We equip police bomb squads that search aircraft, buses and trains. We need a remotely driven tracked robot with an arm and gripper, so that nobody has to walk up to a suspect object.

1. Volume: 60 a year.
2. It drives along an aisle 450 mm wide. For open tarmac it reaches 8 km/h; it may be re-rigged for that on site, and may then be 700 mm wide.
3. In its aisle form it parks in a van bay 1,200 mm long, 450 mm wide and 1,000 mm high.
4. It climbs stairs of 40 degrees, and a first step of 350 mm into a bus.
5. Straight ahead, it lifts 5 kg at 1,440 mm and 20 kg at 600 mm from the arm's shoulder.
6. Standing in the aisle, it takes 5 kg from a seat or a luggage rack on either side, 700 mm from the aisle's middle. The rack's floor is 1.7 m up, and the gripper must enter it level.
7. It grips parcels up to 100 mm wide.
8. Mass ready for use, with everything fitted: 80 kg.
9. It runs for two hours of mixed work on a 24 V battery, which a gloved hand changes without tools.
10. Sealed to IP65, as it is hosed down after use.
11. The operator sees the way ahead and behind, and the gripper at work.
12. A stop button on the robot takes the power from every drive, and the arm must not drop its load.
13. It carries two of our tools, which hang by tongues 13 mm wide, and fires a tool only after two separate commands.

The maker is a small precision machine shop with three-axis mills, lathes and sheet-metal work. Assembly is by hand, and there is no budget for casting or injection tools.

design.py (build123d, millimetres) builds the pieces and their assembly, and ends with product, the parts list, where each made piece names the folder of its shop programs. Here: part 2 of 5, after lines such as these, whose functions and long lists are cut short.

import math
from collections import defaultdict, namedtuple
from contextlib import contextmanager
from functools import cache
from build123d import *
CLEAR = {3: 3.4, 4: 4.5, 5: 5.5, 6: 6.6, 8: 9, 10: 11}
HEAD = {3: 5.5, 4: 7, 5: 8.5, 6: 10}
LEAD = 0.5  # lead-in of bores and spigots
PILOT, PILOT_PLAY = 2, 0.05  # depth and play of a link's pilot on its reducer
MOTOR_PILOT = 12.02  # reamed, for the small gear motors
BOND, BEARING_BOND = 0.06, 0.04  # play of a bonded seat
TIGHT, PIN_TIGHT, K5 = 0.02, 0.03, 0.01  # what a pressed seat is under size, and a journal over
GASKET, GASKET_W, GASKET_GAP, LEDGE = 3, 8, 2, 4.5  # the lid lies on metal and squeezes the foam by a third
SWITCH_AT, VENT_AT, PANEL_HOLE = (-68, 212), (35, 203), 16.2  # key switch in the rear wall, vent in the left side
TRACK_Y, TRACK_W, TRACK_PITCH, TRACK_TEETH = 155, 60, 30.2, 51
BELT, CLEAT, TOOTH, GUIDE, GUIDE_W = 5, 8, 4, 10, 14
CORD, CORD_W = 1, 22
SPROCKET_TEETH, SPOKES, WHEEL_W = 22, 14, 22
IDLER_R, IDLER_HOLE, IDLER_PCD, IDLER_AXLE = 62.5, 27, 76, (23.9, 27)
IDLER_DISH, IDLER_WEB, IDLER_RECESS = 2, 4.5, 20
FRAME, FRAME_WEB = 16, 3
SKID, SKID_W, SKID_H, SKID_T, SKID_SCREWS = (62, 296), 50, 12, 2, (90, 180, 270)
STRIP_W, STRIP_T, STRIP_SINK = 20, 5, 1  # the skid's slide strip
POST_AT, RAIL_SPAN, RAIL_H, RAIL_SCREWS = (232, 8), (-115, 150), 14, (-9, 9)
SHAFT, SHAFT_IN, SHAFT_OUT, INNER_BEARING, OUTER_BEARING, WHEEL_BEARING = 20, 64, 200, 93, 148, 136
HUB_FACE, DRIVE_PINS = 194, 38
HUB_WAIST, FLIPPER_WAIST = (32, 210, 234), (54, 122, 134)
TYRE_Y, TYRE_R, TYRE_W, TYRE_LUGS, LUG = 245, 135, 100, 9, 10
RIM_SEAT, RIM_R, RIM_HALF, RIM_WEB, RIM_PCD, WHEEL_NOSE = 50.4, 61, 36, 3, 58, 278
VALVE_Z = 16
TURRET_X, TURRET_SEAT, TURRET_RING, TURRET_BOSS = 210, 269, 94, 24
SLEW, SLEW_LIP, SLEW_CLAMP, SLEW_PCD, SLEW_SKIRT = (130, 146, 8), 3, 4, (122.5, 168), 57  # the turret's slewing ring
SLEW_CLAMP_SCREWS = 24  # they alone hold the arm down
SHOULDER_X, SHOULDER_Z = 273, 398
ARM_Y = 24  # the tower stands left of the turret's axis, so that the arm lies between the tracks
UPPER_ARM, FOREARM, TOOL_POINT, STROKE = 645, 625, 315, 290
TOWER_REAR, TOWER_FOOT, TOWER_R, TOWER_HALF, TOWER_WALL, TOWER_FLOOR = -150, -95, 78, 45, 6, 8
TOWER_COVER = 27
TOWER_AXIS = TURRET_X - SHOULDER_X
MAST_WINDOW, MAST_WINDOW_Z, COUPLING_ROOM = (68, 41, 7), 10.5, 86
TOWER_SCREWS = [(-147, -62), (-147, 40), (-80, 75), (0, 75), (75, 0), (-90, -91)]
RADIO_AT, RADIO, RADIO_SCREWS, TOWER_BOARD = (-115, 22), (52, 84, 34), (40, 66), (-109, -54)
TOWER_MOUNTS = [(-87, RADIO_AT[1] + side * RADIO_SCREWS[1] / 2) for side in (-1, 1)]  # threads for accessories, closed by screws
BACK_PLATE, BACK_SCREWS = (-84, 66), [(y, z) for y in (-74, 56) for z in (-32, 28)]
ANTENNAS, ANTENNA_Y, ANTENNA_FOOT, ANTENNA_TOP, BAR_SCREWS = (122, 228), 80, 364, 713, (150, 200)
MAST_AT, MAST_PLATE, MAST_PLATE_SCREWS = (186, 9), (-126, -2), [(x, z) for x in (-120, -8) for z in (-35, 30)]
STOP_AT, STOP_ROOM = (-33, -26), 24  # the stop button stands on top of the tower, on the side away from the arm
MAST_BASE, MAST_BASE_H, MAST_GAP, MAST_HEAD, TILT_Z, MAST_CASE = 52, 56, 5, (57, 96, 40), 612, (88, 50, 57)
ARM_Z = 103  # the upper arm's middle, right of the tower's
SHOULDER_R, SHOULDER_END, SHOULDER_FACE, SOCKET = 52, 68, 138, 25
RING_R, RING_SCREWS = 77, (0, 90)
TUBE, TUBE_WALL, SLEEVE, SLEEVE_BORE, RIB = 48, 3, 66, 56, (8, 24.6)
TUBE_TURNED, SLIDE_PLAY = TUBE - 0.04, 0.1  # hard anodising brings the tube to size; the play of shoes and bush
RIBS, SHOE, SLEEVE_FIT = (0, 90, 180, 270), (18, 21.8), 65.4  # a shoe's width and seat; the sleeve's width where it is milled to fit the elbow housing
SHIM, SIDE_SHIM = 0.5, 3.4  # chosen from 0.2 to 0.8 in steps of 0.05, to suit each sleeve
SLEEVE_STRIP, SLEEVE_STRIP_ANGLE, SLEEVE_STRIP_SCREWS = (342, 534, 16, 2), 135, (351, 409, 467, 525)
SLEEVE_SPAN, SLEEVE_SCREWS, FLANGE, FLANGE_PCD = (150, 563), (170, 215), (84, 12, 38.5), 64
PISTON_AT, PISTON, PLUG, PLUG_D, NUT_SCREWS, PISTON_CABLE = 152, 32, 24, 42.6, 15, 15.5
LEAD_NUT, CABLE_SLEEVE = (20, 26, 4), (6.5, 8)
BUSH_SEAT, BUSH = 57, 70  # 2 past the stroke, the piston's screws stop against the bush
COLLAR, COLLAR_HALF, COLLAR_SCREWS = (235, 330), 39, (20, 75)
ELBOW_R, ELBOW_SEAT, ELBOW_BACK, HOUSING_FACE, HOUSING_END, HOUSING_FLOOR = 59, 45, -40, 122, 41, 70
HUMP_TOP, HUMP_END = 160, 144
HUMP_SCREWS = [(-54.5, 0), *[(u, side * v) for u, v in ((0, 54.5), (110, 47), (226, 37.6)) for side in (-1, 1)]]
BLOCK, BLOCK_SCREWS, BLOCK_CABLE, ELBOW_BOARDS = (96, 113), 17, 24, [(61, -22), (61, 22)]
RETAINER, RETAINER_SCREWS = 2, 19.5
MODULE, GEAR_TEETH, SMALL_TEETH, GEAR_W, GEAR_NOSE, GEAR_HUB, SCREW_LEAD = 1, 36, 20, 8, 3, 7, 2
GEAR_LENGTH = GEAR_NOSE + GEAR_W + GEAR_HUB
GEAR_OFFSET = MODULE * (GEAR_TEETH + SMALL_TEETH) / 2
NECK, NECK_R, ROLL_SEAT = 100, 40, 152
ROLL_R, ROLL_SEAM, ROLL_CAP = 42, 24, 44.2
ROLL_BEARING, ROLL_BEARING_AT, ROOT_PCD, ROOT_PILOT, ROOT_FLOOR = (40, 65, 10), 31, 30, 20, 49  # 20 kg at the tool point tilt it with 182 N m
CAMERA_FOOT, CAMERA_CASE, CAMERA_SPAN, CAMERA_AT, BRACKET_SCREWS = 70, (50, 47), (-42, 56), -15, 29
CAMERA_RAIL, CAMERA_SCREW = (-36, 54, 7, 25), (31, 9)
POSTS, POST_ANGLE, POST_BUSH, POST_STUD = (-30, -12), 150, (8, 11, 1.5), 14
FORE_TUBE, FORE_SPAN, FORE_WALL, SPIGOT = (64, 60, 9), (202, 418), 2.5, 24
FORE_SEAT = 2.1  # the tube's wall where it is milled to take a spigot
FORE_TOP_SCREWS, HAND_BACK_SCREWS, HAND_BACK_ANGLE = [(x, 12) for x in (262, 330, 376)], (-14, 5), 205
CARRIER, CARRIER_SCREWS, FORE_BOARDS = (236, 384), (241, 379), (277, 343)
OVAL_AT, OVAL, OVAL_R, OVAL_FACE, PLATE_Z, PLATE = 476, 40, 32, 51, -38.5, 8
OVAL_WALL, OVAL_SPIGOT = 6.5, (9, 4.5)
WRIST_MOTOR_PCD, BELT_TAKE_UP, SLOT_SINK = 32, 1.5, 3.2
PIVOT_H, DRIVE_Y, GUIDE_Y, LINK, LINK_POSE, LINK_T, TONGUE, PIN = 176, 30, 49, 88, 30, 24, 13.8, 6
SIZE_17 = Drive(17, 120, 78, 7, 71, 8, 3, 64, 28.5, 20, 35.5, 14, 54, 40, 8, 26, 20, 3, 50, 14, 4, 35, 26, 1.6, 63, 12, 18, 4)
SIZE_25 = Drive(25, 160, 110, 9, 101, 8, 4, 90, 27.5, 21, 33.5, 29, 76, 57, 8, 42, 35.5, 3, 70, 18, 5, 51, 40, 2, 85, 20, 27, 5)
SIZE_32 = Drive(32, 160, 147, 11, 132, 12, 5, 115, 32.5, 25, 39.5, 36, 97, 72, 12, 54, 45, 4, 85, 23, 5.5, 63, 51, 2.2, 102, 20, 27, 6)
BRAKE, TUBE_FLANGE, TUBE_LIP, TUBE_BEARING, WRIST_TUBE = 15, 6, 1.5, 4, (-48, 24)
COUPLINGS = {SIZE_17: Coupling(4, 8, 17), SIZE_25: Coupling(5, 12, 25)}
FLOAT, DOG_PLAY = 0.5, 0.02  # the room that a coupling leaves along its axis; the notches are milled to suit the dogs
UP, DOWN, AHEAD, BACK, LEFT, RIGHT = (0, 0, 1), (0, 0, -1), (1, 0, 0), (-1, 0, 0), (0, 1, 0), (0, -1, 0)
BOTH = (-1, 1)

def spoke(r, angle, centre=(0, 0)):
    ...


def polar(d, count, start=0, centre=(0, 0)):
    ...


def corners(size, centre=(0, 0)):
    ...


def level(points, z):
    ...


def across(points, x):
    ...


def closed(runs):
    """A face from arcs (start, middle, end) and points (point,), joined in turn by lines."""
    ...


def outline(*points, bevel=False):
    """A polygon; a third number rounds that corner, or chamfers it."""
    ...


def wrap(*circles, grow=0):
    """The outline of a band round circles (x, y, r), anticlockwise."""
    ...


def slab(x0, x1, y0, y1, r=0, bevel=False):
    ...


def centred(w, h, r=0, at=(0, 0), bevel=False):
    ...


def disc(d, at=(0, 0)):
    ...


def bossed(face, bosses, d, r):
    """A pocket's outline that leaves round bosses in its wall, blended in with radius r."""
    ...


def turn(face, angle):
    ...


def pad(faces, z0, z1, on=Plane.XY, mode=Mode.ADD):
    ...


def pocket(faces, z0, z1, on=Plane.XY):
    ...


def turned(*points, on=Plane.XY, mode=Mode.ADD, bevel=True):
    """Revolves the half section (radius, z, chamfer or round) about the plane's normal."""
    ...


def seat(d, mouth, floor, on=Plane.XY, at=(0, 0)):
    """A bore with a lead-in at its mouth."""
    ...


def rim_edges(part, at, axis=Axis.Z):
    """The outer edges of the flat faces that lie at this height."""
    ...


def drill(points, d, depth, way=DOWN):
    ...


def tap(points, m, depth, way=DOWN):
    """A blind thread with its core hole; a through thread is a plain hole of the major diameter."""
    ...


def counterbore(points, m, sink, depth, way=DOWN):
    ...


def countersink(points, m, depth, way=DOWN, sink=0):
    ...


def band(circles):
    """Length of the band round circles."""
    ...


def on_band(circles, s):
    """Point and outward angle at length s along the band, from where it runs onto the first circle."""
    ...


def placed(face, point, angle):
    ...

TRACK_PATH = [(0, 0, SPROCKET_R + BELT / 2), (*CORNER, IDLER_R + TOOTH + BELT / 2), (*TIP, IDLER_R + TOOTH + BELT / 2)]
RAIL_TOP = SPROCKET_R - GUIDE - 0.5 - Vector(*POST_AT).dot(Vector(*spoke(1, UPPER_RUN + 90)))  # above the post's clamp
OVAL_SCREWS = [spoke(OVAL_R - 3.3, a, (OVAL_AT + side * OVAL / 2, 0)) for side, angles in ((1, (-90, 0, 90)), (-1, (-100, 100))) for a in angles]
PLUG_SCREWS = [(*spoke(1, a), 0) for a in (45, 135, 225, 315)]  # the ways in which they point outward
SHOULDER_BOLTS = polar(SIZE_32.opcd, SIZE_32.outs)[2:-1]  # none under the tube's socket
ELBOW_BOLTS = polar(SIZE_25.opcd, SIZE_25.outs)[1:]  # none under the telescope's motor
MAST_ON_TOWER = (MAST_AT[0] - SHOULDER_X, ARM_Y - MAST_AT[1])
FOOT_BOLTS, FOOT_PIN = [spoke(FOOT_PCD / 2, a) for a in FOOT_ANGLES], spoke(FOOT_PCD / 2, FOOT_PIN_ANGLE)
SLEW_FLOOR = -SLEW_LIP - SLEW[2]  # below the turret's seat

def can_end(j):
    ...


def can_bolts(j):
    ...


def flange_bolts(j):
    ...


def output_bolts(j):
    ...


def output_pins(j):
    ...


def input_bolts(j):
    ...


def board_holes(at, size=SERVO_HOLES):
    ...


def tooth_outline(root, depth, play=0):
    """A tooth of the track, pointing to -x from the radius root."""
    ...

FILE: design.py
def make_skid():
    with BuildPart() as skid:
        pad(slab(-SKID_W / 2, SKID_W / 2, 0, SKID_H), *SKID, Plane.YZ)
        pocket(slab(SKID_T - SKID_W / 2, SKID_W / 2 - SKID_T, SKID_T, SKID_H), *SKID, Plane.YZ)
        drill([(a, 0, 0) for a in SKID_SCREWS], CLEAR[4], SKID_T, UP)
    return skid.part


def make_slide_strip():
    """The track's guide rib slides on it where a stair's edge presses it in; z outward from the skid."""
    with BuildPart() as strip:
        pad(slab(*SKID, -STRIP_W / 2, STRIP_W / 2, 2), 0, STRIP_T)
        chamfer(rim_edges(strip, STRIP_T), 1.5)
        countersink([(a, 0, STRIP_T) for a in SKID_SCREWS], 4, STRIP_T, sink=STRIP_SINK)
    return strip.part


def make_rail_post():
    """About its clamp; the slot sets the rail against the track."""
    with BuildPart() as post:
        pad(outline((-10, -12, 8), (10, -12, 8), (10, RAIL_TOP - 30, 10), (16, RAIL_TOP - 16, 5), (16, RAIL_TOP - 1.5, 2), (-16, RAIL_TOP - 1.5, 2), (-16, RAIL_TOP - 16, 5), (-10, RAIL_TOP - 30, 10)), 0, 4)
        pocket(wrap((0, -3, CLEAR[6] / 2), (0, 5, CLEAR[6] / 2)), 0, 4)
        drill([(x, RAIL_TOP - RAIL_H / 2 - 1, 4) for x in RAIL_SCREWS], CLEAR[4], 4)
    return post.part


def make_slide_rail():
    with BuildPart() as rail:
        pad(outline((RAIL_SPAN[0], -RAIL_H, 2), (RAIL_SPAN[1], -RAIL_H, 2), (RAIL_SPAN[1], -5, 2), (RAIL_SPAN[1] - 20, 0, 30), (RAIL_SPAN[0] + 20, 0, 30), (RAIL_SPAN[0], -5, 2)), -FRAME / 2, FRAME / 2)
        drill([(x, -RAIL_H / 2 - 1, FRAME / 2) for x in RAIL_SCREWS], 4, FRAME)
    return rail.part


def make_idler_disc():
    """z outward from the frame's middle plane."""
    inner, outer = FRAME / 2 + 1, FRAME / 2 + 1 + WHEEL_W
    face, back = outer - IDLER_DISH, outer - IDLER_DISH - IDLER_WEB
    with BuildPart() as idler:
        turned((4.55, 24), (6.03, 24), (6.03, 6, 0.3), (8.4, 6), (8.4, inner), (13, inner), (13, back), (IDLER_R - 4, back), (IDLER_R - 4, inner), (IDLER_R, inner), (IDLER_R, outer, 1),
               (IDLER_R - 4, outer), (IDLER_R - 4, face), (13, face), (13, outer), (IDLER_RECESS / 2, outer), (IDLER_RECESS / 2, IDLER_AXLE[1]), (4.55, IDLER_AXLE[1]))
        pocket([disc(IDLER_HOLE, p) for p in polar(IDLER_PCD, 6, 90)], inner, outer)
    return idler.part


def make_idler_axle():
    """Its ends pass through the discs, so that the screws don't squeeze the plastic."""
    step, end = IDLER_AXLE
    with BuildPart() as axle:
        turned((0, -end), (4.5, -end, 0.3), (4.5, -step), (6 + K5 / 2, -step, LEAD), (6 + K5 / 2, step, LEAD), (4.5, step), (4.5, end, 0.3), (0, end))
        for side in BOTH:
            tap([(0, 0, side * end)], 6, 12, (0, 0, -side))
    return axle.part


TRACK_STEP = band(TRACK_PATH) / TRACK_TEETH
TRACK_PHASE = on_band(TRACK_PATH, 5 * TRACK_STEP)[1]  # where a tooth lies in the sprocket


CORD_Z = (-TRACK_W / 2, TRACK_W / 2 - CORD_W)


def cord_band():
    with BuildPart() as cord:
        pad(wrap(*TRACK_PATH, grow=CORD / 2), 0, CORD_W)
        pocket(wrap(*TRACK_PATH, grow=-CORD / 2), 0, CORD_W)
    return cord.part


def make_track():
    """Rubber on two cord bands, as it lies round sprocket and idlers: cleats outside, teeth and a guide rib inside."""
    spots = [on_band(TRACK_PATH, k * TRACK_STEP) for k in range(TRACK_TEETH)]
    cleat = outline((0, -7), (BELT / 2 + CLEAT, -4.5, 2), (BELT / 2 + CLEAT, 4.5, 2), (0, 7))
    with BuildPart() as track:
        with BuildSketch(Plane.XY.offset(-TRACK_W / 2)):
            add(wrap(*TRACK_PATH, grow=BELT / 2))
            add(wrap(*TRACK_PATH, grow=-BELT / 2), mode=Mode.SUBTRACT)
            add([placed(cleat, *spot) for spot in spots])
            add([placed(tooth_outline(-BELT / 2, TOOTH - 0.05), *spot) for spot in spots])
        extrude(amount=TRACK_W)
        with BuildSketch(Plane.XY.offset(-GUIDE_W / 2)):
            add(wrap(*TRACK_PATH))
            add(wrap(*TRACK_PATH, grow=-BELT / 2 - GUIDE), mode=Mode.SUBTRACT)
        extrude(amount=GUIDE_W)
        add([Pos(0, 0, z) * cord_band() for z in CORD_Z], mode=Mode.SUBTRACT)
    return track.part


def make_wheel_hub():
    web = TYRE_Y - RIM_WEB
    with BuildPart() as hub:
        turned((SHAFT / 2 + 0.03, HUB_FACE, LEAD), (25, HUB_FACE, LEAD), (25, web - 7), (34, web - 7), (34, web), (16, web), (16, WHEEL_NOSE, 2), (5.5, WHEEL_NOSE), (5.5, web - 7), (SHAFT / 2 + 0.03, web - 7))
        pocket(disc(60) - disc(HUB_WAIST[0]), *HUB_WAIST[1:])
        drill(level(polar(DRIVE_PINS, 2, 90), HUB_FACE), PIN - PIN_TIGHT, 12, UP)
        drill(level(polar(RIM_PCD, 4, 45), web), 6, 7)
    return hub.part


def make_rim_half():
    """z outward from the tyre's middle plane; bead seat and flange are those of a 4 inch rim."""
    with BuildPart() as rim:
        turned((16.05, 0, LEAD), (RIM_SEAT, 0, LEAD), (RIM_SEAT, RIM_HALF - 3), (RIM_R, RIM_HALF - 3), (RIM_R, RIM_HALF, 1), (RIM_SEAT - 2, RIM_HALF, 1.5), (RIM_SEAT - 2, RIM_WEB, 5), (16.05, RIM_WEB))
        drill(level(polar(RIM_PCD, 4, 45), RIM_WEB), CLEAR[6], RIM_WEB)
        drill([(RIM_SEAT, 0, VALVE_Z)], 8.3, 4, BACK)
    return rim.part


# The joints' drives

def motor_can(j):
    end, shoulder = can_end(j), -j.end - 4 - j.stack
    with BuildPart() as can:
        turned(((j.motor + BOND) / 2, -j.depth, LEAD), (j.can / 2, -j.depth, LEAD), (j.can / 2, end, LEAD), (j.motor / 2 - j.rim + 0.2, end), (j.motor / 2 - j.rim + 0.2, shoulder), ((j.motor + BOND) / 2, shoulder))
        drill(level(can_bolts(j), end), CLEAR[j.im], -j.depth - end, UP)
    return can.part


def rotor_hub(j):
    end = can_end(j) - 4
    with BuildPart() as hub:
        turned((j.ind / 2 + 0.015, 2 - j.end, 0.3), (j.ind / 2 + 2.5, 2 - j.end), (j.ind / 2 + 2.5, -j.end - 2), (j.rotor / 2 - 0.02, -j.end - 2), (j.rotor / 2 - 0.02, end, 0.3), (j.bore / 2, end), (j.bore / 2, -j.end), (j.ind / 2 + 0.015, -j.end))
        drill(level(input_bolts(j), end), j.im + 0.2, -j.end - end, UP)
    return hub.part


def cable_tube(j):
    """Turns with the output. One journal sits in the tube flange; the other runs in a bearing and carries the encoder's ring."""
    end, bore, journal, r = can_end(j) - BRAKE, j.tube / 2 - 1, j.tube / 2 - 0.015, j.tube / 2 + 0.5
    with BuildPart() as tube:
        turned((bore, end - 7), (journal, end - 7, 0.3), (journal, end + TUBE_BEARING), (r, end + TUBE_BEARING), (r, j.out - TUBE_FLANGE), (journal, j.out - TUBE_FLANGE), (journal, j.out, 0.3), (bore, j.out))
    return tube.part


def tube_flange(j):
    """Centres the cable tube in the reducer's output; the link shuts its lip in."""
    pilot, lip, low = j.bore / 2 + 2.6 - BEARING_BOND / 2, j.bore / 2 + 4, j.out - TUBE_FLANGE
    with BuildPart() as flange:
        turned((j.tube / 2, low), (pilot, low, 0.3), (pilot, j.out - TUBE_LIP), (lip, j.out - TUBE_LIP), (lip, j.out), (j.tube / 2, j.out))
    return flange.part


def tube_carrier(j):
    """Sits in the brake's centring recess and holds the cable tube's bearing, next to the encoder's ring."""
    end, bore, r = can_end(j) - BRAKE, (j.guide + BEARING_BOND) / 2, (j.rotor + 3 - BEARING_BOND) / 2
    top = end + TUBE_BEARING
    with BuildPart() as carrier:
        turned((bore, end, 0.3), (r, end, 0.3), (r, top), (bore + 2, top), (bore + 2, top + 1), (bore - 1, top + 1), (bore - 1, top), (bore, top))
    return carrier.part


def make_motor_can_17():
    return motor_can(SIZE_17)


def make_motor_can_25():
    return motor_can(SIZE_25)


def make_motor_can_32():
    return motor_can(SIZE_32)


def make_rotor_hub_17():
    return rotor_hub(SIZE_17)


def make_rotor_hub_25():
    return rotor_hub(SIZE_25)


def make_rotor_hub_32():
    return rotor_hub(SIZE_32)


def make_cable_tube_17():
    return cable_tube(SIZE_17)


def make_cable_tube_25():
    return cable_tube(SIZE_25)


def make_cable_tube_32():
    return cable_tube(SIZE_32)


def make_wrist_cable_tube():
    with BuildPart() as tube:
        pad(disc(SIZE_17.tube), *WRIST_TUBE)
        pocket(disc(SIZE_17.tube - 2), *WRIST_TUBE)
    return tube.part


def make_tube_flange_17():
    return tube_flange(SIZE_17)


def make_tube_flange_25():
    return tube_flange(SIZE_25)


def make_tube_flange_32():
    return tube_flange(SIZE_32)


def make_tube_carrier_17():
    return tube_carrier(SIZE_17)


def make_tube_carrier_25():
    return tube_carrier(SIZE_25)


def make_tube_carrier_32():
    return tube_carrier(SIZE_32)


def pin_holes(j, z, depth):
    """For the dowels in a reducer's output, which lies at z."""
    drill(level(output_pins(j), z), j.pin + 0.03, depth, UP)


def driver_bolts(j):
    """None under the dogs."""
    return [(x, y) for x, y in output_bolts(j) if abs(y) > 1]


def dogs(j, angle):
    c = COUPLINGS[j]
    return [turn(slab(c.inner, j.outd / 2 - 0.7, -c.dog / 2, c.dog / 2, 1), angle + a) for a in (0, 180)]


def driven_face(j):
    """Where the link's face lies over a coupling; its dogs hang down from there."""
    return j.out + 2 * COUPLINGS[j].t + FLOAT


def coupling_driver(j):
    """Lies on the reducer's output, with two dogs along x."""
    t = COUPLINGS[j].t
    with BuildPart() as driver:
        pad(disc(j.outd), j.out, j.out + t)
        pad(dogs(j, 0), j.out + t, j.out + 2 * t)
        seat(j.tube + 2, j.out + t, j.out)
        countersink(level(driver_bolts(j), j.out + t), j.m, t)
        pin_holes(j, j.out, t)
    return driver.part


def coupling_cross(j):
    """Greased. It slides along x on the driver's dogs and along y on the link's, so that it passes torque and nothing else."""
    c = COUPLINGS[j]
    half = (c.dog + DOG_PLAY) / 2
    with BuildPart() as cross:
        pad(disc(j.outd), j.out + c.t, j.out + 2 * c.t)
        pocket([turn(slab(c.inner - 1.7, j.outd, -half, half, 2.2), a) for a in range(0, 360, 90)], j.out + c.t, j.out + 2 * c.t)
        pocket(disc(1.3 * c.inner), j.out + c.t, j.out + 2 * c.t)
    return cross.part


def make_coupling_driver_17():
    return coupling_driver(SIZE_17)


def make_coupling_driver_25():
    return coupling_driver(SIZE_25)


def make_coupling_cross_17():
    return coupling_cross(SIZE_17)


def make_coupling_cross_25():
    return coupling_cross(SIZE_25)


# Turret, tower and mast

PEDESTAL = SHOULDER_Z + TOWER_FOOT - TURRET_SEAT


def coupling_room():
    """The pedestal's hollow round the coupling, with two dogs along y."""
    c = COUPLINGS[SIZE_25]
    with BuildSketch(mode=Mode.PRIVATE) as room:
        Circle(COUPLING_ROOM / 2)
        add([turn(slab(c.inner, COUPLING_ROOM, -c.dog / 2, c.dog / 2, 1), a) for a in (90, 270)], mode=Mode.SUBTRACT)
        fillet([v for v in room.vertices() if abs(v.Y) > c.inner + 2], 4.2)
    return room.sketch


def make_pedestal():
    """Its skirt stands in the slewing ring, which alone carries the arm. It touches the reducer only through the coupling."""
    j, journal, foot = SIZE_25, SLEW[0] / 2 - 0.01, SLEW_FLOOR + 0.1  # turned to h7
    under, ceiling = j.out - 3, driven_face(j)
    tips = ceiling - COUPLINGS[j].t
    with BuildPart() as pedestal:
        turned((SLEW_SKIRT, foot), (journal, foot, LEAD), (journal, -SLEW_LIP), (journal + 2.5, -SLEW_LIP), (journal + 2.5, 1.5), (76, 1.5), (76, 7), (60, 25), (60, PEDESTAL, 2),
               (TURRET_BOSS / 2, PEDESTAL), (TURRET_BOSS / 2, PEDESTAL + 3, LEAD), ((j.tube + BOND) / 2, PEDESTAL + 3, LEAD), ((j.tube + BOND) / 2, tips),
               (COUPLING_ROOM / 2, tips), (COUPLING_ROOM / 2, under, LEAD), (SLEW_SKIRT, under))
        pocket(coupling_room(), tips, ceiling)
        drill(level(FOOT_BOLTS, PEDESTAL), 6, PEDESTAL - under)
        drill([(*FOOT_PIN, PEDESTAL)], PIN - PIN_TIGHT, 9)
        tap(level(polar(SLEW_PCD[0], SLEW_CLAMP_SCREWS), foot), 3, 7, UP)
    return pedestal.part


def make_slew_housing():
    """Clamps the slewing ring's outer ring on the deck. Its countersunk screws centre it; the coupling takes up what its axis is off the reducer's."""
    bore = SLEW[1] / 2 + 0.01
    with BuildPart() as housing:
        turned((bore, SLEW_FLOOR + 0.03, LEAD), (TURRET_RING, SLEW_FLOOR + 0.03), (TURRET_RING, 0, 3), (bore - 2.5, 0), (bore - 2.5, -SLEW_LIP), (bore, -SLEW_LIP))
        countersink(level(polar(SLEW_PCD[1], 12), 0), 4, -SLEW_FLOOR)
    return housing.part


def make_slew_clamp():
    """Holds the slewing ring's inner ring on the pedestal."""
    with BuildPart() as clamp:
        pad(disc(SLEW[0] + 5), 0, SLEW_CLAMP)
        pocket(disc(2 * SLEW_SKIRT), 0, SLEW_CLAMP)
        countersink(level(polar(SLEW_PCD[0], SLEW_CLAMP_SCREWS), 0), 3, SLEW_CLAMP, UP)
    return clamp.part


def tower_outline(inset=0):
    return wrap((TOWER_REAR + 10, TOWER_FOOT + 10, 10), (-8, TOWER_FOOT + 10, 10), (0, 0, TOWER_R), (TOWER_REAR + 10, TOWER_R - 10, 10), grow=-inset)


def tower_room():
    x, y = TOWER_REAR + TOWER_WALL + 12, TOWER_FOOT + TOWER_FLOOR + 12
    return wrap((x, y, 12), (-10, y, 12), (0, 0, TOWER_R - TOWER_WALL), (x, TOWER_R - TOWER_WALL - 12, 12))


def make_tower():
    """About the shoulder's axis; open toward the left."""
    j, inner = SIZE_32, TOWER_HALF - TOWER_FLOOR
    with BuildPart() as tower:
        pad(tower_outline(), -TOWER_HALF, TOWER_HALF)
        chamfer(rim_edges(tower, TOWER_HALF), 1)
        pocket(tower_room(), -TOWER_HALF, inner)
        seat(j.body, TOWER_HALF, inner)
        drill(level(flange_bolts(j), TOWER_HALF), j.m, TOWER_FLOOR)
        drill(level(corners(RADIO_SCREWS, RADIO_AT), TOWER_HALF), CLEAR[4], TOWER_FLOOR)
        drill(level(board_holes(TOWER_BOARD), TOWER_HALF), 3, TOWER_FLOOR)
        drill(level(TOWER_MOUNTS, TOWER_HALF), 4, TOWER_FLOOR)
        tap(level(TOWER_SCREWS, -TOWER_HALF), 3, 9.5, UP)
        drill([(TOWER_AXIS, TOWER_FOOT, ARM_Y)], TURRET_BOSS + PILOT_PLAY, TOWER_FLOOR, LEFT)
        drill([(TOWER_AXIS + x, TOWER_FOOT, ARM_Y - y) for x, y in FOOT_BOLTS], CLEAR[6], TOWER_FLOOR, LEFT)
        drill([(TOWER_AXIS + FOOT_PIN[0], TOWER_FOOT, ARM_Y - FOOT_PIN[1])], PIN + 0.03, TOWER_FLOOR, LEFT)
        drill([(TOWER_AXIS + x, TOWER_R, ARM_Y - y) for x, y in FOOT_BOLTS], HEAD[6] + 0.5, TOWER_WALL, RIGHT)  # for the foot's screws and their driver
        pocket(centred(*MAST_WINDOW, (TOWER_AXIS, MAST_WINDOW_Z)), -TOWER_R, TOWER_WALL - TOWER_R, Plane.XZ)  # for the mast's cables
        drill([(STOP_AT[0], TOWER_R, STOP_AT[1])], STOP_ROOM, TOWER_WALL, RIGHT)
        drill([(x, TOWER_R, z) for x, z in MAST_PLATE_SCREWS], 3, TOWER_WALL, RIGHT)
        drill(across(BACK_SCREWS, TOWER_REAR), 3, TOWER_WALL, AHEAD)
    return tower.part


ANTENNA_BAR_Y = ANTENNA_FOOT - 6 - SHOULDER_Z
ANTENNA_LEADS = [(x - SHOULDER_X, ANTENNA_BAR_Y - 26) for x in BAR_SCREWS]


def make_tower_cover():
    back = -TOWER_HALF - TOWER_COVER
    with BuildPart() as cover:
        pad(tower_outline(), back, -TOWER_HALF)
        chamfer(rim_edges(cover, back), 1)
        pocket(bossed(tower_outline(2.5), TOWER_SCREWS, 6.5, 5.2), back + 2, -TOWER_HALF)
        pad([disc(14, (x - SHOULDER_X, ANTENNA_BAR_Y)) for x in BAR_SCREWS], back, back + 7)
        drill(level(TOWER_SCREWS, back), CLEAR[3], TOWER_COVER, UP)
        drill([(x - SHOULDER_X, ANTENNA_BAR_Y, back) for x in BAR_SCREWS], 4, 7, UP)
        drill(level(ANTENNA_LEADS, back), 6.5, 2, UP)
    return cover.part


def make_tower_back_plate():
    with BuildPart() as plate:
        pad(slab(*BACK_PLATE, 2 - TOWER_HALF, TOWER_HALF - 2, 4), 0, 2)
        drill(level(BACK_SCREWS, 2), CLEAR[3], 2)
    return plate.part


def make_shoulder_ring():
    """Covers the reducer's flange and its screws."""
    j = SIZE_32
    with BuildPart() as ring:
        turned(((j.od + 0.2) / 2, 0, LEAD), (RING_R, 0), (RING_R, 19, 1.5), (j.body / 2 + 0.5, 19), (j.body / 2 + 0.5, 17), ((j.od + 0.2) / 2, 17))
        for angle in RING_SCREWS:
            drill([(*spoke(RING_R, angle), j.flange / 2)], 3, 4, (*spoke(-1, angle), 0))
    return ring.part


def make_antenna_bar():
    with BuildPart() as bar:
        pad(slab(ANTENNAS[0] - 10, ANTENNAS[1] + 10, -8, 8, 4), -12, 0)
        drill([(x, 0, 0) for x in ANTENNAS], 8, 12)
        counterbore([(x, 8, -6) for x in BAR_SCREWS], 4, 5, 16, RIGHT)
    return bar.part


MAST_BOLTS = corners((MAST_BASE - 11, MAST_BASE - 11))
SERVO_PCD, HORN_PCD, HORN = 28, 15, 21  # the mast's servos


def make_mast_plate():
    with BuildPart() as plate:
        pad(slab(*MAST_PLATE, 3 - TOWER_HALF, TOWER_HALF - 3, 5), 0, 3)
        drill([(x, -z, 3) for x, z in MAST_PLATE_SCREWS], CLEAR[3], 3)
        drill([(MAST_ON_TOWER[0], -MAST_ON_TOWER[1], 3)], 12, 3)
        drill([(STOP_AT[0], -STOP_AT[1], 3)], PANEL_HOLE, 3)
        countersink([(MAST_ON_TOWER[0] + x, y - MAST_ON_TOWER[1], 0) for x, y in MAST_BOLTS], 3, 3, UP)
    return plate.part


def servo_seat(z, t):
    """A wall of thickness t below z, which a mast servo's output passes."""
    drill([(0, 0, z)], HORN + 0.6, t)
    countersink(level(polar(SERVO_PCD + 2, 4, 45), z), 3, t)


def make_mast_base():
    with BuildPart() as base:
        pad(centred(MAST_BASE, MAST_BASE, 5), 0, MAST_BASE_H)
        fillet(rim_edges(base, MAST_BASE_H), 2)
        pocket(disc(46), 0, MAST_BASE_H - 4)
        servo_seat(MAST_BASE_H, 4)
        tap(level(MAST_BOLTS, 0), 3, 8, UP)
    return base.part


HEAD_FOOT = SHOULDER_Z + TOWER_R + 3 + MAST_BASE_H + MAST_GAP - TILT_Z  # below the tilt axis
HEAD_SCREWS = corners((MAST_HEAD[0] - 8, MAST_HEAD[1] - 8), (0, HEAD_FOOT + MAST_HEAD[1] / 2))
HEAD_PANEL, HEAD_BACK_SCREWS, HEAD_CAP = (-54, -2, -12, 8), (3, 11), (12, 20, 4, -7)  # the sunk panel and the screws in its back; the cap's hole, size and place
CASE_SCREWS = corners((MAST_CASE[0] - 8, MAST_CASE[1] - 8))


def tub_room(w, h, at=(0, 0), wall=3, corner=9):
    """A pocket that leaves its corners for screws."""
    x, y = w / 2 - wall, h / 2 - wall
    return outline(*[(at[0] + a, at[1] + b, 4.5) for a, b in ((corner - x, -y), (x - corner, -y), (x, corner - y), (x, y - corner), (x - corner, y), (corner - x, y), (-x, y - corner), (-x, corner - y))])


def head_outline():
    return slab(-MAST_HEAD[0] / 2, MAST_HEAD[0] / 2, HEAD_FOOT, HEAD_FOOT + MAST_HEAD[1], 6)


def make_mast_head():
    """About the tilt axis, z toward the camera; open at the side away from it."""
    half, back = MAST_HEAD[2] / 2, MAST_HEAD[0] / 2
    with BuildPart() as head:
        pad(head_outline(), 2 - half, half)
        fillet(rim_edges(head, half), 3)
        pocket(tub_room(*MAST_HEAD[:2], (0, HEAD_FOOT + MAST_HEAD[1] / 2)), -half, half - 4)
        servo_seat(half, 4)
        tap(level(HEAD_SCREWS, 2 - half), 3, 7, UP)
        drill([(x, HEAD_FOOT, z) for x, z in polar(HORN_PCD, 4, 45)], CLEAR[3], 3, LEFT)
        drill([(0, HEAD_FOOT, 0)], 7, 3, LEFT)
        pocket(slab(*HEAD_PANEL, 3.2), back - 1, back, Plane.YZ)
        drill([(back, y, 0) for y in HEAD_BACK_SCREWS], 3, 5, BACK)
        drill([(0, HEAD_FOOT + MAST_HEAD[1], HEAD_CAP[3])], HEAD_CAP[0] + 0.2, 3, RIGHT)
    return head.part


def make_mast_head_cover():
    with BuildPart() as cover:
        pad(head_outline(), 0, 2)
        drill(level(HEAD_SCREWS, 2), CLEAR[3], 2)
    return cover.part


ZOOM_SCREWS, ZOOM_BACK = [(-7, -11), (7, 11)], -8  # in the base of a block camera


def make_mast_camera_case():
    """About the tilt axis, z away from the head; open at the far side."""
    with BuildPart() as case:
        pad(centred(*MAST_CASE[:2], 6), 0, MAST_CASE[2] - 2)
        fillet(rim_edges(case, 0), 3)
        pocket(tub_room(*MAST_CASE[:2]), 3, MAST_CASE[2])
        drill(level(polar(HORN_PCD, 4, 45), 3), CLEAR[3], 3)
        drill([(0, 0, 3)], 7, 3)
        tap(level(CASE_SCREWS, MAST_CASE[2] - 2), 3, 7)
        countersink([(x + ZOOM_BACK, MAST_CASE[1] / 2, 31 - z) for x, z in ZOOM_SCREWS], 3, 3, RIGHT)
        drill([(MAST_CASE[0] / 2, 3, 31)], 22, 3, BACK)
        drill([(MAST_CASE[0] / 2, 3, 31)], 26.2, 1.5, BACK)
    return case.part


def make_mast_camera_cover():
    with BuildPart() as cover:
        pad(centred(*MAST_CASE[:2], 6), 0, 2)
        drill(level(CASE_SCREWS, 2), CLEAR[3], 2)
    return cover.part

# Upper arm and telescope

ON_ARM = Plane((0, 0, ARM_Z), LEFT, AHEAD)  # across the upper arm
SHOULDER_SCREWS = [spoke(45.3, a) for a in (105, 180, 255)] + [(x, side * y) for x, y in ((56, 39), (28, 17)) for side in BOTH]
SHOULDER_MOUNTS = [(-20, side * 17) for side in BOTH]  # threads for accessories, closed by screws
SOCKET_SCREWS = (38, 56)


def d_outline(r, end, corner=2):
    return wrap((0, 0, r), (end - corner, corner - r, corner), (end - corner, r - corner, corner))


def output_face(j, z):
    """The pilot, the dowels' holes and the cables' way in a link whose reducer's output lies at z."""
    seat(j.outd + PILOT_PLAY, z - PILOT, z)
    seat(j.tube + BOND, z, z + 10)
    pin_holes(j, z, 10)


def make_shoulder_housing():
    j = SIZE_32
    out = TOWER_HALF + j.out
    with BuildPart() as housing:
        pad(d_outline(SHOULDER_R, SHOULDER_END, 6), out - PILOT, SHOULDER_FACE)
        chamfer(rim_edges(housing, SHOULDER_FACE), 3)
        output_face(j, out)
        with BuildSketch(Plane.XY.offset(out + 6)):
            Circle(41.5)
            add(slab(SOCKET - 1, 50, -50, 50), mode=Mode.SUBTRACT)
            fillet(vertices().filter_by_position(Axis.X, SOCKET - 2, SOCKET), 8.5)
        extrude(amount=SHOULDER_FACE, mode=Mode.SUBTRACT)
        seat(TUBE + BOND, SHOULDER_END, SOCKET + 2, ON_ARM)
        pocket(disc(TUBE - 8), SOCKET - 2, SHOULDER_END, ON_ARM)
        drill(level(SHOULDER_BOLTS, out + 6), CLEAR[j.m], 6)
        tap(level(SHOULDER_SCREWS, SHOULDER_FACE), 3, 8)
        drill([(x, 0, SHOULDER_FACE) for x in SOCKET_SCREWS], 6, 14)
    return housing.part


def make_shoulder_cover():
    with BuildPart() as cover:
        pad(d_outline(SHOULDER_R - 3, SHOULDER_END - 3, 3), 0, 2)
        drill(level(SHOULDER_SCREWS, 2), CLEAR[3], 2)
        drill(level(SHOULDER_MOUNTS, 2), 3, 2)
    return cover.part


def make_inner_tube():
    """z from the shoulder's axis toward the elbow; x toward the robot's right. Its whole outside is turned, for the socket and the bush."""
    start, end, bore = SOCKET + 2, UPPER_ARM - PISTON_AT - PISTON, TUBE / 2 - TUBE_WALL
    with BuildPart() as tube:
        turned((bore, start), (TUBE_TURNED / 2, start, LEAD), (TUBE_TURNED / 2, end), (bore, end))
        seat(PLUG_D, end, end - PLUG - 1)
        drill([(TUBE / 2, 0, z) for z in SOCKET_SCREWS], 6.1, TUBE_WALL + 1, BACK)
        for x, y, _ in PLUG_SCREWS:
            drill([(x * TUBE / 2, y * TUBE / 2, end - PLUG / 2)], 5.2, TUBE_WALL + 1, (-x, -y, 0))
    return tube.part


def shoe_seat(grow=0):
    return slab(SHOE[1] - grow, SLEEVE, -SHOE[0] / 2 - grow, SHOE[0] / 2 + grow)


def make_piston():
    """z from the elbow's axis toward the shoulder, y toward the robot's right. Four shoes lie on shims in its grooves, between the nut's flange and the tube's end."""
    step, r, bore = PISTON_AT + PISTON, PLUG_D / 2 - 0.05, LEAD_NUT[0] / 2 + 0.02
    with BuildPart() as piston:
        turned((bore, PISTON_AT, LEAD), (SLEEVE_BORE / 2 - 1, PISTON_AT), (SLEEVE_BORE / 2 - 1, step), (r, step), (r, step + PLUG, 1), (bore, step + PLUG))
        pocket([turn(shoe_seat(SHIM), a) for a in RIBS], PISTON_AT, step)
        drill([(0, -PISTON_CABLE, PISTON_AT)], CABLE_SLEEVE[1] + 0.1, PISTON + PLUG, UP)
        tap([(side * NUT_SCREWS, 0, PISTON_AT) for side in BOTH], 4, 13, UP)
        for x, y, _ in PLUG_SCREWS:
            drill([(x * r, y * r, step + PLUG / 2)], 5, r - bore + 1, (-x, -y, 0))
    return piston.part


def make_slide_shoe():
    """Straddles a rib of the sleeve, and is greased. The four take the turret's peak torque at 17 MPa; the slot is milled to suit the batch of profile."""
    with BuildPart() as shoe:
        pad(disc(SLEEVE_BORE - SLIDE_PLAY), 0, PISTON)
        pad(shoe_seat(), 0, PISTON, mode=Mode.INTERSECT)
        pocket(slab(RIB[1] - 0.4, SLEEVE, -RIB[0] / 2 - 0.05, RIB[0] / 2 + 0.05), 0, PISTON)
    return shoe.part


def shim(wide):
    with BuildPart() as part:
        pad(slab(0, PISTON, -wide / 2, wide / 2), 0, SHIM)
    return part.part


def make_floor_shim():
    """Sets a shoe against the sleeve's bore, whatever size the profile has come out at."""
    return shim(SHOE[0] + 2 * SHIM - 0.4)


def make_side_shim():
    """Two of them set a shoe in line with its rib."""
    return shim(SIDE_SHIM)


def octagon(flats):
    return outline(*polar(flats / math.cos(math.pi / 8), 8, 22.5))


def sleeve_bore():
    r, half = SLEEVE_BORE / 2, RIB[0] / 2
    edge, runs = math.degrees(math.asin(half / r)), []
    for a in RIBS:
        runs += [(Vector(*spoke(side * half, a + 90, spoke(RIB[1], a))),) for side in BOTH] + [tuple(Vector(*spoke(r, a + t)) for t in (edge, 45, 90 - edge))]
    return closed(runs)


def make_sleeve():
    wall = SLEEVE / 2 - RIB[1]
    with BuildPart() as sleeve:
        pad(octagon(SLEEVE), *SLEEVE_SPAN)
        pocket(sleeve_bore(), *SLEEVE_SPAN)
        seat(BUSH_SEAT, SLEEVE_SPAN[1], SLEEVE_SPAN[1] - BUSH)
        for side in BOTH:
            pocket(slab(side * SLEEVE_FIT / 2, side * SLEEVE, -SLEEVE, SLEEVE), SLEEVE_SPAN[0], COLLAR[0])
            drill([(side * SLEEVE_FIT / 2, 0, z) for z in SLEEVE_SCREWS], 4, wall, (-side, 0, 0))
        drill([(0, -SLEEVE / 2, z) for z in [*SLEEVE_SCREWS, *[COLLAR[0] + z for z in COLLAR_SCREWS]]], 4, wall, LEFT)
        drill([(*spoke(SLEEVE / 2, SLEEVE_STRIP_ANGLE), z) for z in SLEEVE_STRIP_SCREWS], 3, 6, (*spoke(-1, SLEEVE_STRIP_ANGLE), 0))
        tap(level(polar(FLANGE_PCD, 4, 22.5), SLEEVE_SPAN[1]), 4, 10)
    return sleeve.part


def make_sleeve_strip():
    """Lies along the sleeve's lower face; the shoes are greased through its screws' holes."""
    start, end, wide, t = SLEEVE_STRIP
    with BuildPart() as strip:
        pad(wrap((start + wide / 2, 0, wide / 2), (end - wide / 2, 0, wide / 2)), 0, t)
        drill([(x, 0, t) for x in SLEEVE_STRIP_SCREWS], CLEAR[3], t)
    return strip.part


def collar_outline():
    return outline((-38, -16), (-16, -COLLAR_HALF), (16, -COLLAR_HALF), (38, -16), (38, 22), (22, COLLAR_HALF), (-22, COLLAR_HALF), (-38, 22))


def make_collar():
    """The band on the sleeve; it closes the end of the elbow housing."""
    with BuildPart() as collar:
        pad(collar_outline(), *COLLAR)
        pocket(octagon(SLEEVE + 0.4), *COLLAR)
        countersink([(0, -COLLAR_HALF, COLLAR[0] + z) for z in COLLAR_SCREWS], 4, 7, LEFT)
    return collar.part


def make_guide_bush():
    """Greased; its slit takes up what the plastic grows in the heat, and its end centres the flange."""
    start, end, bore, r = SLEEVE_SPAN[1] - BUSH, SLEEVE_SPAN[1] + 2, (TUBE + SLIDE_PLAY - TIGHT) / 2, (BUSH_SEAT - TIGHT) / 2
    with BuildPart() as bush:
        turned((bore, start, LEAD), (r, start, LEAD), (r, end), (bore, end, LEAD))
        pocket(slab(20, SLEEVE, -3.5, 3.5), start, end)
    return bush.part


def make_corner_plug():
    """Fills a corner between the sleeve and the elbow housing."""
    half = SLEEVE / 2
    leg = half * math.tan(math.pi / 8)
    with BuildPart() as plug:
        pad(outline((leg, -half, 0.3), (half, -half, 0.3), (half, -leg, 0.3)), COLLAR[0] - GASKET, COLLAR[0])
    return plug.part


def make_sleeve_flange():
    end, top = SLEEVE_SPAN[1], SLEEVE_SPAN[1] + FLANGE[1]
    with BuildPart() as flange:
        turned((BUSH_SEAT / 2, end), (FLANGE[0] / 2, end, 2), (FLANGE[0] / 2, top, 2), (27, top, LEAD), (27, top - 4), (TUBE / 2 + 0.5, top - 4), (TUBE / 2 + 0.5, end + 2.1), (BUSH_SEAT / 2, end + 2.1))
        pocket(slab(-30, 30, -FLANGE[0], -FLANGE[2]), end, top)  # clears the shoulder's ring
        counterbore(level(polar(FLANGE_PCD, 4, 22.5), top), 4, 4.5, FLANGE[1])
    return flange.part


def housing_outline(inset=0):
    return wrap((0, 0, ELBOW_R - inset), (COLLAR[0] - 1, inset + 1 - HOUSING_END, 1), (COLLAR[0] - 1, HOUSING_END - inset - 1, 1))


def make_elbow_housing():
    """About the elbow's axis, x toward the shoulder: a tub under the hump that holds the sleeve and the telescope's drive."""
    j, half = SIZE_25, SLEEVE_FIT / 2 + 0.03
    out = ELBOW_SEAT + j.out
    with BuildPart() as housing:
        pad(housing_outline(), out - PILOT, HOUSING_FACE)
        room = wrap((0, 0, ELBOW_R - 5.5), (SLEEVE_SPAN[0] - 18, -31.3, 12), (SLEEVE_SPAN[0] - 18, 31.3, 12))
        pocket([bossed(room, HUMP_SCREWS[:5], 9, 8.2), slab(100, COLLAR[0], -half, half)], HOUSING_FLOOR, HOUSING_FACE)
        output_face(j, out)
        drill(level(ELBOW_BOLTS, HOUSING_FLOOR), CLEAR[j.m], HOUSING_FLOOR - out)
        drill(level([p for at in ELBOW_BOARDS for p in board_holes(at)], HOUSING_FLOOR), 3, HOUSING_FLOOR - out + PILOT)
        countersink([(sum(BLOCK) / 2, side * BLOCK_SCREWS, out - PILOT) for side in BOTH], 5, 8, UP)
        countersink([(u, 0, out - PILOT) for u in SLEEVE_SCREWS], 4, 8, UP)
        tap(level(HUMP_SCREWS, HOUSING_FACE), 3, 8)
        for side in BOTH:
            counterbore([(u, side * 50.5, ARM_Z) for u in SLEEVE_SCREWS], 4, 12, 18, (0, -side, 0))
    return housing.part


def make_hump_cover():
    """Covers the telescope's drive; it falls toward the collar."""
    foot, end = HOUSING_FACE + 2.5, COLLAR[0]

    def hump(wall, low):
        with BuildPart(mode=Mode.PRIVATE) as body:
            sections = []
            for z, r, half in ((low, 46, 33.5), (HUMP_TOP + 2, 24, 7)):
                with BuildSketch(Plane.XY.offset(z)) as section:
                    add(wrap((0, 0, r - wall), (end + 20, wall + 2 - half, 2), (end + 20, half - wall - 2, 2)))
                sections.append(section.sketch)
            loft(sections, ruled=True)
            top = Plane((-25, 0, HUMP_TOP - wall), z_dir=(HUMP_TOP - HUMP_END, 0, end + 25))
            split(bisect_by=top, keep=Keep.BOTTOM)
            split(bisect_by=Plane.YZ.offset(end + wall), keep=Keep.BOTTOM)
            fillet([e for e in body.faces().sort_by(Axis.Z)[-1].edges() if e.center().X < end - 1], 8 - wall)
        return body.part

    with BuildPart() as cover:
        pad(housing_outline(0.5), HOUSING_FACE, foot)
        add(hump(0, foot - 1))
        add(hump(2.5, HOUSING_FACE - 1), mode=Mode.SUBTRACT)
        drill(level(HUMP_SCREWS, foot), CLEAR[3], 3)
    return cover.part


def make_bearing_block():
    """In the sleeve's frame: holds the lead screw's bearing and the gear motor."""
    foot = HOUSING_FLOOR - ARM_Z
    with BuildPart() as block:
        pad(outline((-24, foot), (24, foot), (24, 12, 10), (17.5, 24, 10), (17.5, 40, 6), (-17.5, 40, 6), (-17.5, 24, 10), (-24, 12, 10)), *BLOCK)
        seat(30 - TIGHT, BLOCK[1], BLOCK[1] - 14)
        drill([(0, 0, BLOCK[1])], 26, BLOCK[1] - BLOCK[0])
        drill([(0, GEAR_OFFSET, BLOCK[1])], MOTOR_PILOT, BLOCK[1] - BLOCK[0])
        drill([(0, -BLOCK_CABLE, BLOCK[1])], CABLE_SLEEVE[1] + 0.1, BLOCK[1] - BLOCK[0])
        counterbore([(side * 13, GEAR_OFFSET, BLOCK[1]) for side in BOTH], 3, 5, BLOCK[1] - BLOCK[0])
        tap([(side * BLOCK_SCREWS, foot, sum(BLOCK) / 2) for side in BOTH], 5, 11, LEFT)
        tap([(side * RETAINER_SCREWS, 0, BLOCK[1]) for side in BOTH], 3, 7)
    return block.part


def make_bearing_retainer():
    """Holds the bearing's outer ring when the load pulls on the lead screw."""
    with BuildPart() as retainer:
        pad(centred(48, 34, 8), 0, RETAINER)
        pocket(disc(25), 0, RETAINER)
        countersink([(side * RETAINER_SCREWS, 0, RETAINER) for side in BOTH], 3, RETAINER)
    return retainer.part


def gear_outline(teeth, backlash=0.1, shift=0, tip=None):
    """Involute teeth of 20 degrees, one on +x; tip: a radius for stub teeth."""
    r, angle = MODULE * teeth / 2, math.radians(20)
    base, tip, root = r * math.cos(angle), tip or r + MODULE, r + (shift - 1.25) * MODULE

    def half(radius):
        a = math.acos(min(1, base / radius))
        return math.degrees((MODULE * (math.pi / 2 + 2 * shift * math.tan(angle)) - backlash) / 2 / r + math.tan(angle) - angle - math.tan(a) + a)

    low, middle, runs = max(base, root + 0.3), r + shift * MODULE / 2, []
    for k in range(teeth):
        for s, radii in ((-1, (low, middle, tip)), (1, (tip, middle, low))):
            flank = tuple(Vector(*spoke(q, 360 * k / teeth + s * half(q))) for q in radii)
            foot = (Vector(*spoke(root, 360 * k / teeth + s * half(low))),)
            runs += [foot, flank] if s < 0 else [flank, foot]
    return closed(runs)


def spur_gear(teeth, bore, hub, m):
    with BuildPart() as gear:
        pad(gear_outline(teeth), GEAR_NOSE, GEAR_NOSE + GEAR_W)
        turned((0, 0), (7.5, 0), (7.5, GEAR_NOSE), (hub / 2, GEAR_NOSE), (hub / 2, GEAR_LENGTH, LEAD), (0, GEAR_LENGTH))
        fillet([e for e in gear.edges().filter_by(GeomType.CIRCLE).filter_by_position(Axis.Z, GEAR_NOSE - 0.01, GEAR_NOSE + GEAR_W + 0.01) if e.is_closed], 0.6)
        drill([(0, 0, GEAR_LENGTH)], bore + 0.02, GEAR_LENGTH)
        drill([(hub / 2, 0, GEAR_LENGTH - GEAR_HUB / 2)], m, hub / 2, BACK)
    return gear.part


def make_screw_gear():
    return spur_gear(GEAR_TEETH, 10, 20, 4)


def make_motor_pinion():
    return spur_gear(SMALL_TEETH, 8, 16, 4)


# Elbow and forearm

ON_FOREARM = Plane.YZ


def make_elbow_barrel():
    j, roll, web = SIZE_25, SIZE_17, ELBOW_SEAT - 9
    skirt = ELBOW_SEAT + j.out - PILOT - 1
    with BuildPart() as barrel:
        pad(wrap((0, 0, ELBOW_R), (NECK - 0.3, -NECK_R - 3, 0.3), (NECK - 0.3, NECK_R + 3, 0.3)), ELBOW_BACK, NECK_R + 2)
        pad(disc(2 * ELBOW_R), 0, skirt)
        chamfer(rim_edges(barrel, skirt), 1)
        turned((0, NECK), (NECK_R - 0.5, NECK), (NECK_R - 0.5, ROLL_SEAT, LEAD), (0, ROLL_SEAT), on=ON_FOREARM)
        pocket(disc(j.od + 2), ELBOW_SEAT, skirt)
        seat(j.body, ELBOW_SEAT, web)
        pocket(disc(2 * ELBOW_R - 12), ELBOW_BACK, web)
        seat(roll.body, ROLL_SEAT, ELBOW_R - 6, ON_FOREARM)
        pocket(disc(roll.body), 42, ELBOW_R, ON_FOREARM)
        drill(level(flange_bolts(j), ELBOW_SEAT), j.m, 9)
        tap(across(flange_bolts(roll), ROLL_SEAT), roll.m, 10, BACK)
        tap(level(polar(2 * ELBOW_R - 6, 4, 45), ELBOW_BACK), 3, 8, UP)
        drill([(0, ELBOW_R, side * BRACKET_SCREWS) for side in BOTH], 4, 7, RIGHT)
        drill([(CAMERA_AT, ELBOW_R, 0)], 5.5, 10, RIGHT)
        drill([(*spoke(ELBOW_R, POST_ANGLE), z) for z in POSTS], POST_BUSH[0] + 0.2, 7, (*spoke(-1, POST_ANGLE), 0))
    return barrel.part


def make_elbow_cap():
    """z outward from the barrel's far face."""
    with BuildPart() as cap:
        turned((0, 26), (35, 26, 42), (ELBOW_R - 7, 3), (ELBOW_R, 3, 0.5), (ELBOW_R, 0), (ELBOW_R - 6.05, 0), (ELBOW_R - 6.05, -2, LEAD), (ELBOW_R - 8.5, -2), (ELBOW_R - 8.5, 1.7), (34, 24, 40), (0, 24), bevel=False)
        drill(level(polar(2 * ELBOW_R - 6, 4, 45), 3), CLEAR[3], 3)
    return cap.part


def make_camera_bracket():
    half = BRACKET_SCREWS + 6
    with BuildPart() as bracket:
        pad(outline((-32, 30), (7, 30), (7, CAMERA_FOOT, 2), (-32, CAMERA_FOOT, 4)), -half, half)
        pocket(disc(2 * ELBOW_R), -half, half)
        counterbore([(0, CAMERA_FOOT, side * BRACKET_SCREWS) for side in BOTH], 4, 4.5, 14, RIGHT)
        counterbore([(CAMERA_AT + u, 46, z) for u, z in ZOOM_SCREWS], 3, CAMERA_FOOT - 46 - 5, CAMERA_FOOT - 46, LEFT)
        drill([(CAMERA_AT, CAMERA_FOOT, 0)], 5.5, 20, RIGHT)
    return bracket.part


def make_elbow_camera_case():
    high, wide = CAMERA_CASE
    with BuildPart() as case:
        pad(centred(high, wide, 9, (CAMERA_FOOT + high / 2, 0)), *CAMERA_SPAN, ON_FOREARM)
        fillet(rim_edges(case, CAMERA_SPAN[0], Axis.X), 6)
        fillet(rim_edges(case, CAMERA_SPAN[1], Axis.X), 1.5)
        pad(slab(CAMERA_FOOT, CAMERA_FOOT + CAMERA_RAIL[2], -CAMERA_RAIL[3], CAMERA_RAIL[3], 1.5), *CAMERA_RAIL[:2], ON_FOREARM)
        pocket(centred(high - 6, wide - 6, 5, (CAMERA_FOOT + high / 2, 0)), CAMERA_SPAN[0] + 4, CAMERA_SPAN[1], ON_FOREARM)
        pad(disc(9, CAMERA_SCREW), -CAMERA_FOOT - high + 3, -CAMERA_FOOT - high + 7, Plane.XZ)
        drill([(CAMERA_SCREW[0], CAMERA_FOOT + high, CAMERA_SCREW[1])], 2.5, 7, RIGHT)
        drill([(CAMERA_AT + u, CAMERA_FOOT, z) for u, z in ZOOM_SCREWS], CLEAR[3], 3, LEFT)
        drill([(CAMERA_AT, CAMERA_FOOT, 0)], 5.5, 3, LEFT)
    return case.part


def fore_section(inset):
    high, wide, corner = FORE_TUBE
    x, y, cut = high / 2 - inset, wide / 2 - inset, corner - 0.6 * inset
    points = [(x, y - cut), (x - cut, y), (cut - x, y), (-x, y - cut)]
    return outline(*[(side * a, side * b, 4.5 * (inset > 0)) for side in BOTH for a, b in points])


def spigot_screws(x, half=FORE_TUBE[0] / 2):
    return [([(x, side * half, z) for z in (-10, 10)], (0, -side, 0)) for side in BOTH]


ROLL_BEARING_END = ROLL_BEARING_AT + ROLL_BEARING[2]
ROOT_BOLTS, ROOT_PINS = polar(ROOT_PCD, 6), polar(ROOT_PCD, 2, 90)


def make_roll_housing():
    """z along the forearm from the roll reducer's seat. It stands on the reducer's flange and leads the forearm's load past the gear into the elbow."""
    j, top = SIZE_17, ROLL_BEARING_AT
    pilot, shoulder = (j.od + PILOT_PLAY) / 2, ROLL_BEARING[1] / 2 - 3.5
    with BuildPart() as housing:
        turned((pilot, 0.3, LEAD), (ROLL_R, 0.3, LEAD), (ROLL_R, ROLL_SEAM, LEAD), (j.od / 2, ROLL_SEAM), (j.od / 2, top, LEAD), (shoulder, top), (shoulder, j.out - 3), (j.body / 2 + 0.2, j.out - 3), (j.body / 2 + 0.2, j.flange), (pilot, j.flange))
        drill(level(flange_bolts(j), top), CLEAR[j.m], top - j.flange)
    return housing.part


def make_roll_cap():
    """Holds the roll bearing's outer ring, and clamps it on the housing."""
    j, foot, face = SIZE_17, ROLL_SEAM + 0.2, ROLL_BEARING_AT + 0.03
    pilot, bore, lip = (j.od + PILOT_PLAY) / 2, ROLL_BEARING[1] / 2 + 0.01, ROLL_BEARING[1] / 2 - 4
    with BuildPart() as cap:
        turned((pilot, foot, 0.3), (ROLL_R - 0.5, foot), (ROLL_R - 0.5, face), (ROLL_R - 2, ROLL_CAP, LEAD), (lip, ROLL_CAP), (lip, ROLL_BEARING_END), (bore, ROLL_BEARING_END), (bore, face, 0.3), (pilot, face))
        counterbore(level(flange_bolts(j), ROLL_CAP), j.m, j.m, ROLL_CAP - face)
    return cap.part


def make_roll_journal():
    """Stands in the roll bearing's inner ring, with the coupling's second pair of dogs underneath."""
    j, journal, top = SIZE_17, ROLL_BEARING[0] / 2 - 0.01, ROLL_BEARING_END - 0.1
    face, shoulder = driven_face(j), ROLL_BEARING[0] / 2 + 3.7
    with BuildPart() as part:
        turned((ROOT_PILOT / 2, face), (j.outd / 2, face), (j.outd / 2, ROLL_BEARING_AT - 0.5), (shoulder, ROLL_BEARING_AT - 0.5), (shoulder, ROLL_BEARING_AT), (journal, ROLL_BEARING_AT), (journal, top, LEAD), (ROOT_PILOT / 2, top, LEAD))
        pad(dogs(j, 90), face - COUPLINGS[j].t, face)
        drill(level(ROOT_BOLTS, top), 4, top - face)
        drill(level(ROOT_PINS, top), 4 - PIN_TIGHT, 5)
    return part.part


def make_forearm_root():
    """Six screws draw it against the roll bearing's inner ring and the journal."""
    j, end, face, flange = SIZE_17, FORE_SPAN[0] - ROLL_SEAT, ROLL_BEARING_END, ROLL_CAP + 0.8
    pilot, shoulder = (ROOT_PILOT - PILOT_PLAY) / 2, ROLL_BEARING[0] / 2 + 3.7
    with BuildPart() as root:
        turned((0, face - PILOT), (pilot, face - PILOT, LEAD), (pilot, face), (shoulder, face), (shoulder, flange), (ROLL_R - 2.5, flange, LEAD), (ROLL_R - 3, end, LEAD), (0, end))
        pad(fore_section(FORE_SEAT + 0.05), end, end + SPIGOT)
        pocket(disc(40), ROOT_FLOOR, end + SPIGOT)
        pocket(disc(48), end + 4, end + SPIGOT)
        drill([(0, 0, ROOT_FLOOR)], j.tube + BOND, ROOT_FLOOR - face + PILOT)
        drill(level(ROOT_BOLTS, ROOT_FLOOR), CLEAR[4], ROOT_FLOOR - face)
        drill(level(ROOT_PINS, ROOT_FLOOR), 4.03, ROOT_FLOOR - face)
        for side in BOTH:
            drill([(side * (FORE_TUBE[0] / 2 - FORE_SEAT), y, end + SPIGOT / 2) for y in (-10, 10)], 3, 11, (-side, 0, 0))
    return root.part


def make_forearm_tube():
    with BuildPart() as tube:
        pad(fore_section(0), *FORE_SPAN, ON_FOREARM)
        pocket(fore_section(FORE_WALL), *FORE_SPAN, ON_FOREARM)
        for x in (FORE_SPAN[0] + SPIGOT / 2, FORE_SPAN[1] - SPIGOT / 2):
            pocket(fore_section(FORE_SEAT), x - SPIGOT / 2 - 0.5, x + SPIGOT / 2 + 0.5, ON_FOREARM)
            for points, way in spigot_screws(x):
                countersink(points, 3, FORE_WALL, way)
        drill([(x, FORE_TUBE[0] / 2, z) for x, z in FORE_TOP_SCREWS], 3, FORE_WALL, RIGHT)
        countersink([(x, 0, -FORE_TUBE[1] / 2) for x in CARRIER_SCREWS], 3, FORE_WALL, UP)
    return tube.part


def make_board_carrier():
    with BuildPart() as carrier:
        pad(slab(*CARRIER, -20, 20, 2), 0, 4)
        pocket([centred(38, 24, 4, (x, 0)) for x in FORE_BOARDS], 0, 4)
        drill(level([p for x in FORE_BOARDS for p in board_holes((x, 0))] + [(x, 0) for x in CARRIER_SCREWS], 4), 3, 4)
    return carrier.part


def oval_outline(inset=0):
    return wrap((OVAL_AT - OVAL / 2, 0, OVAL_R - inset), (OVAL_AT + OVAL / 2, 0, OVAL_R - inset))


def oval_cap_screws(inset=0):
    """Two in each side of the rim and one in each end: their places and their way in."""
    r, z = OVAL_R - inset, OVAL_FACE - OVAL_SPIGOT[0] / 2
    return [screws for side in BOTH for screws in (([(OVAL_AT + x, side * r, z) for x in (-16, 16)], (0, -side, 0)), ([(OVAL_AT + side * (OVAL / 2 + r), 0, z)], (-side, 0, 0)))]


def make_wrist_motor_housing():
    start = FORE_SPAN[1]
    with BuildPart() as housing:
        pad(oval_outline(), PLATE_Z, OVAL_FACE)
        pad(slab(start, OVAL_AT, -OVAL_R, OVAL_R), PLATE_Z, FORE_TUBE[1] / 2)
        pad(fore_section(FORE_SEAT + 0.05), start - SPIGOT, start, ON_FOREARM)
        pocket(oval_outline(OVAL_WALL), PLATE_Z, OVAL_FACE)
        pocket(disc(48), start - SPIGOT, OVAL_AT - OVAL / 2, ON_FOREARM)
        for points, way in oval_cap_screws(-0.2):
            countersink(points, 3, OVAL_WALL + 0.7, way, sink=0.2)
        tap(level(OVAL_SCREWS, PLATE_Z), 4, 10, UP)
        for points, way in spigot_screws(start - SPIGOT / 2, FORE_TUBE[0] / 2 - FORE_SEAT):
            drill(points, 3, 11, way)
    return housing.part


def make_oval_cap():
    """Its spigot takes six screws through the housing's rim."""
    deep, wall = OVAL_SPIGOT
    with BuildPart() as cap:
        pad(oval_outline(), OVAL_FACE, OVAL_FACE + 3)
        chamfer(rim_edges(cap, OVAL_FACE + 3), 1)
        pad(oval_outline(OVAL_WALL + 0.1), OVAL_FACE - deep, OVAL_FACE)
        chamfer(rim_edges(cap, OVAL_FACE - deep), LEAD)
        pocket(oval_outline(OVAL_WALL + wall), OVAL_FACE - deep, OVAL_FACE + 1)
        for points, way in oval_cap_screws(OVAL_WALL):
            drill(points, 3, wall + 0.5, way)
    return cap.part


def wrist_plate_outline(grow=0):
    return wrap((OVAL_AT - OVAL / 2, 0, OVAL_R + 2), (FOREARM, 0, 40), grow=grow)


def take_up_slot(d, at):
    return wrap((at[0] - BELT_TAKE_UP, at[1], d / 2), (at[0] + BELT_TAKE_UP, at[1], d / 2))
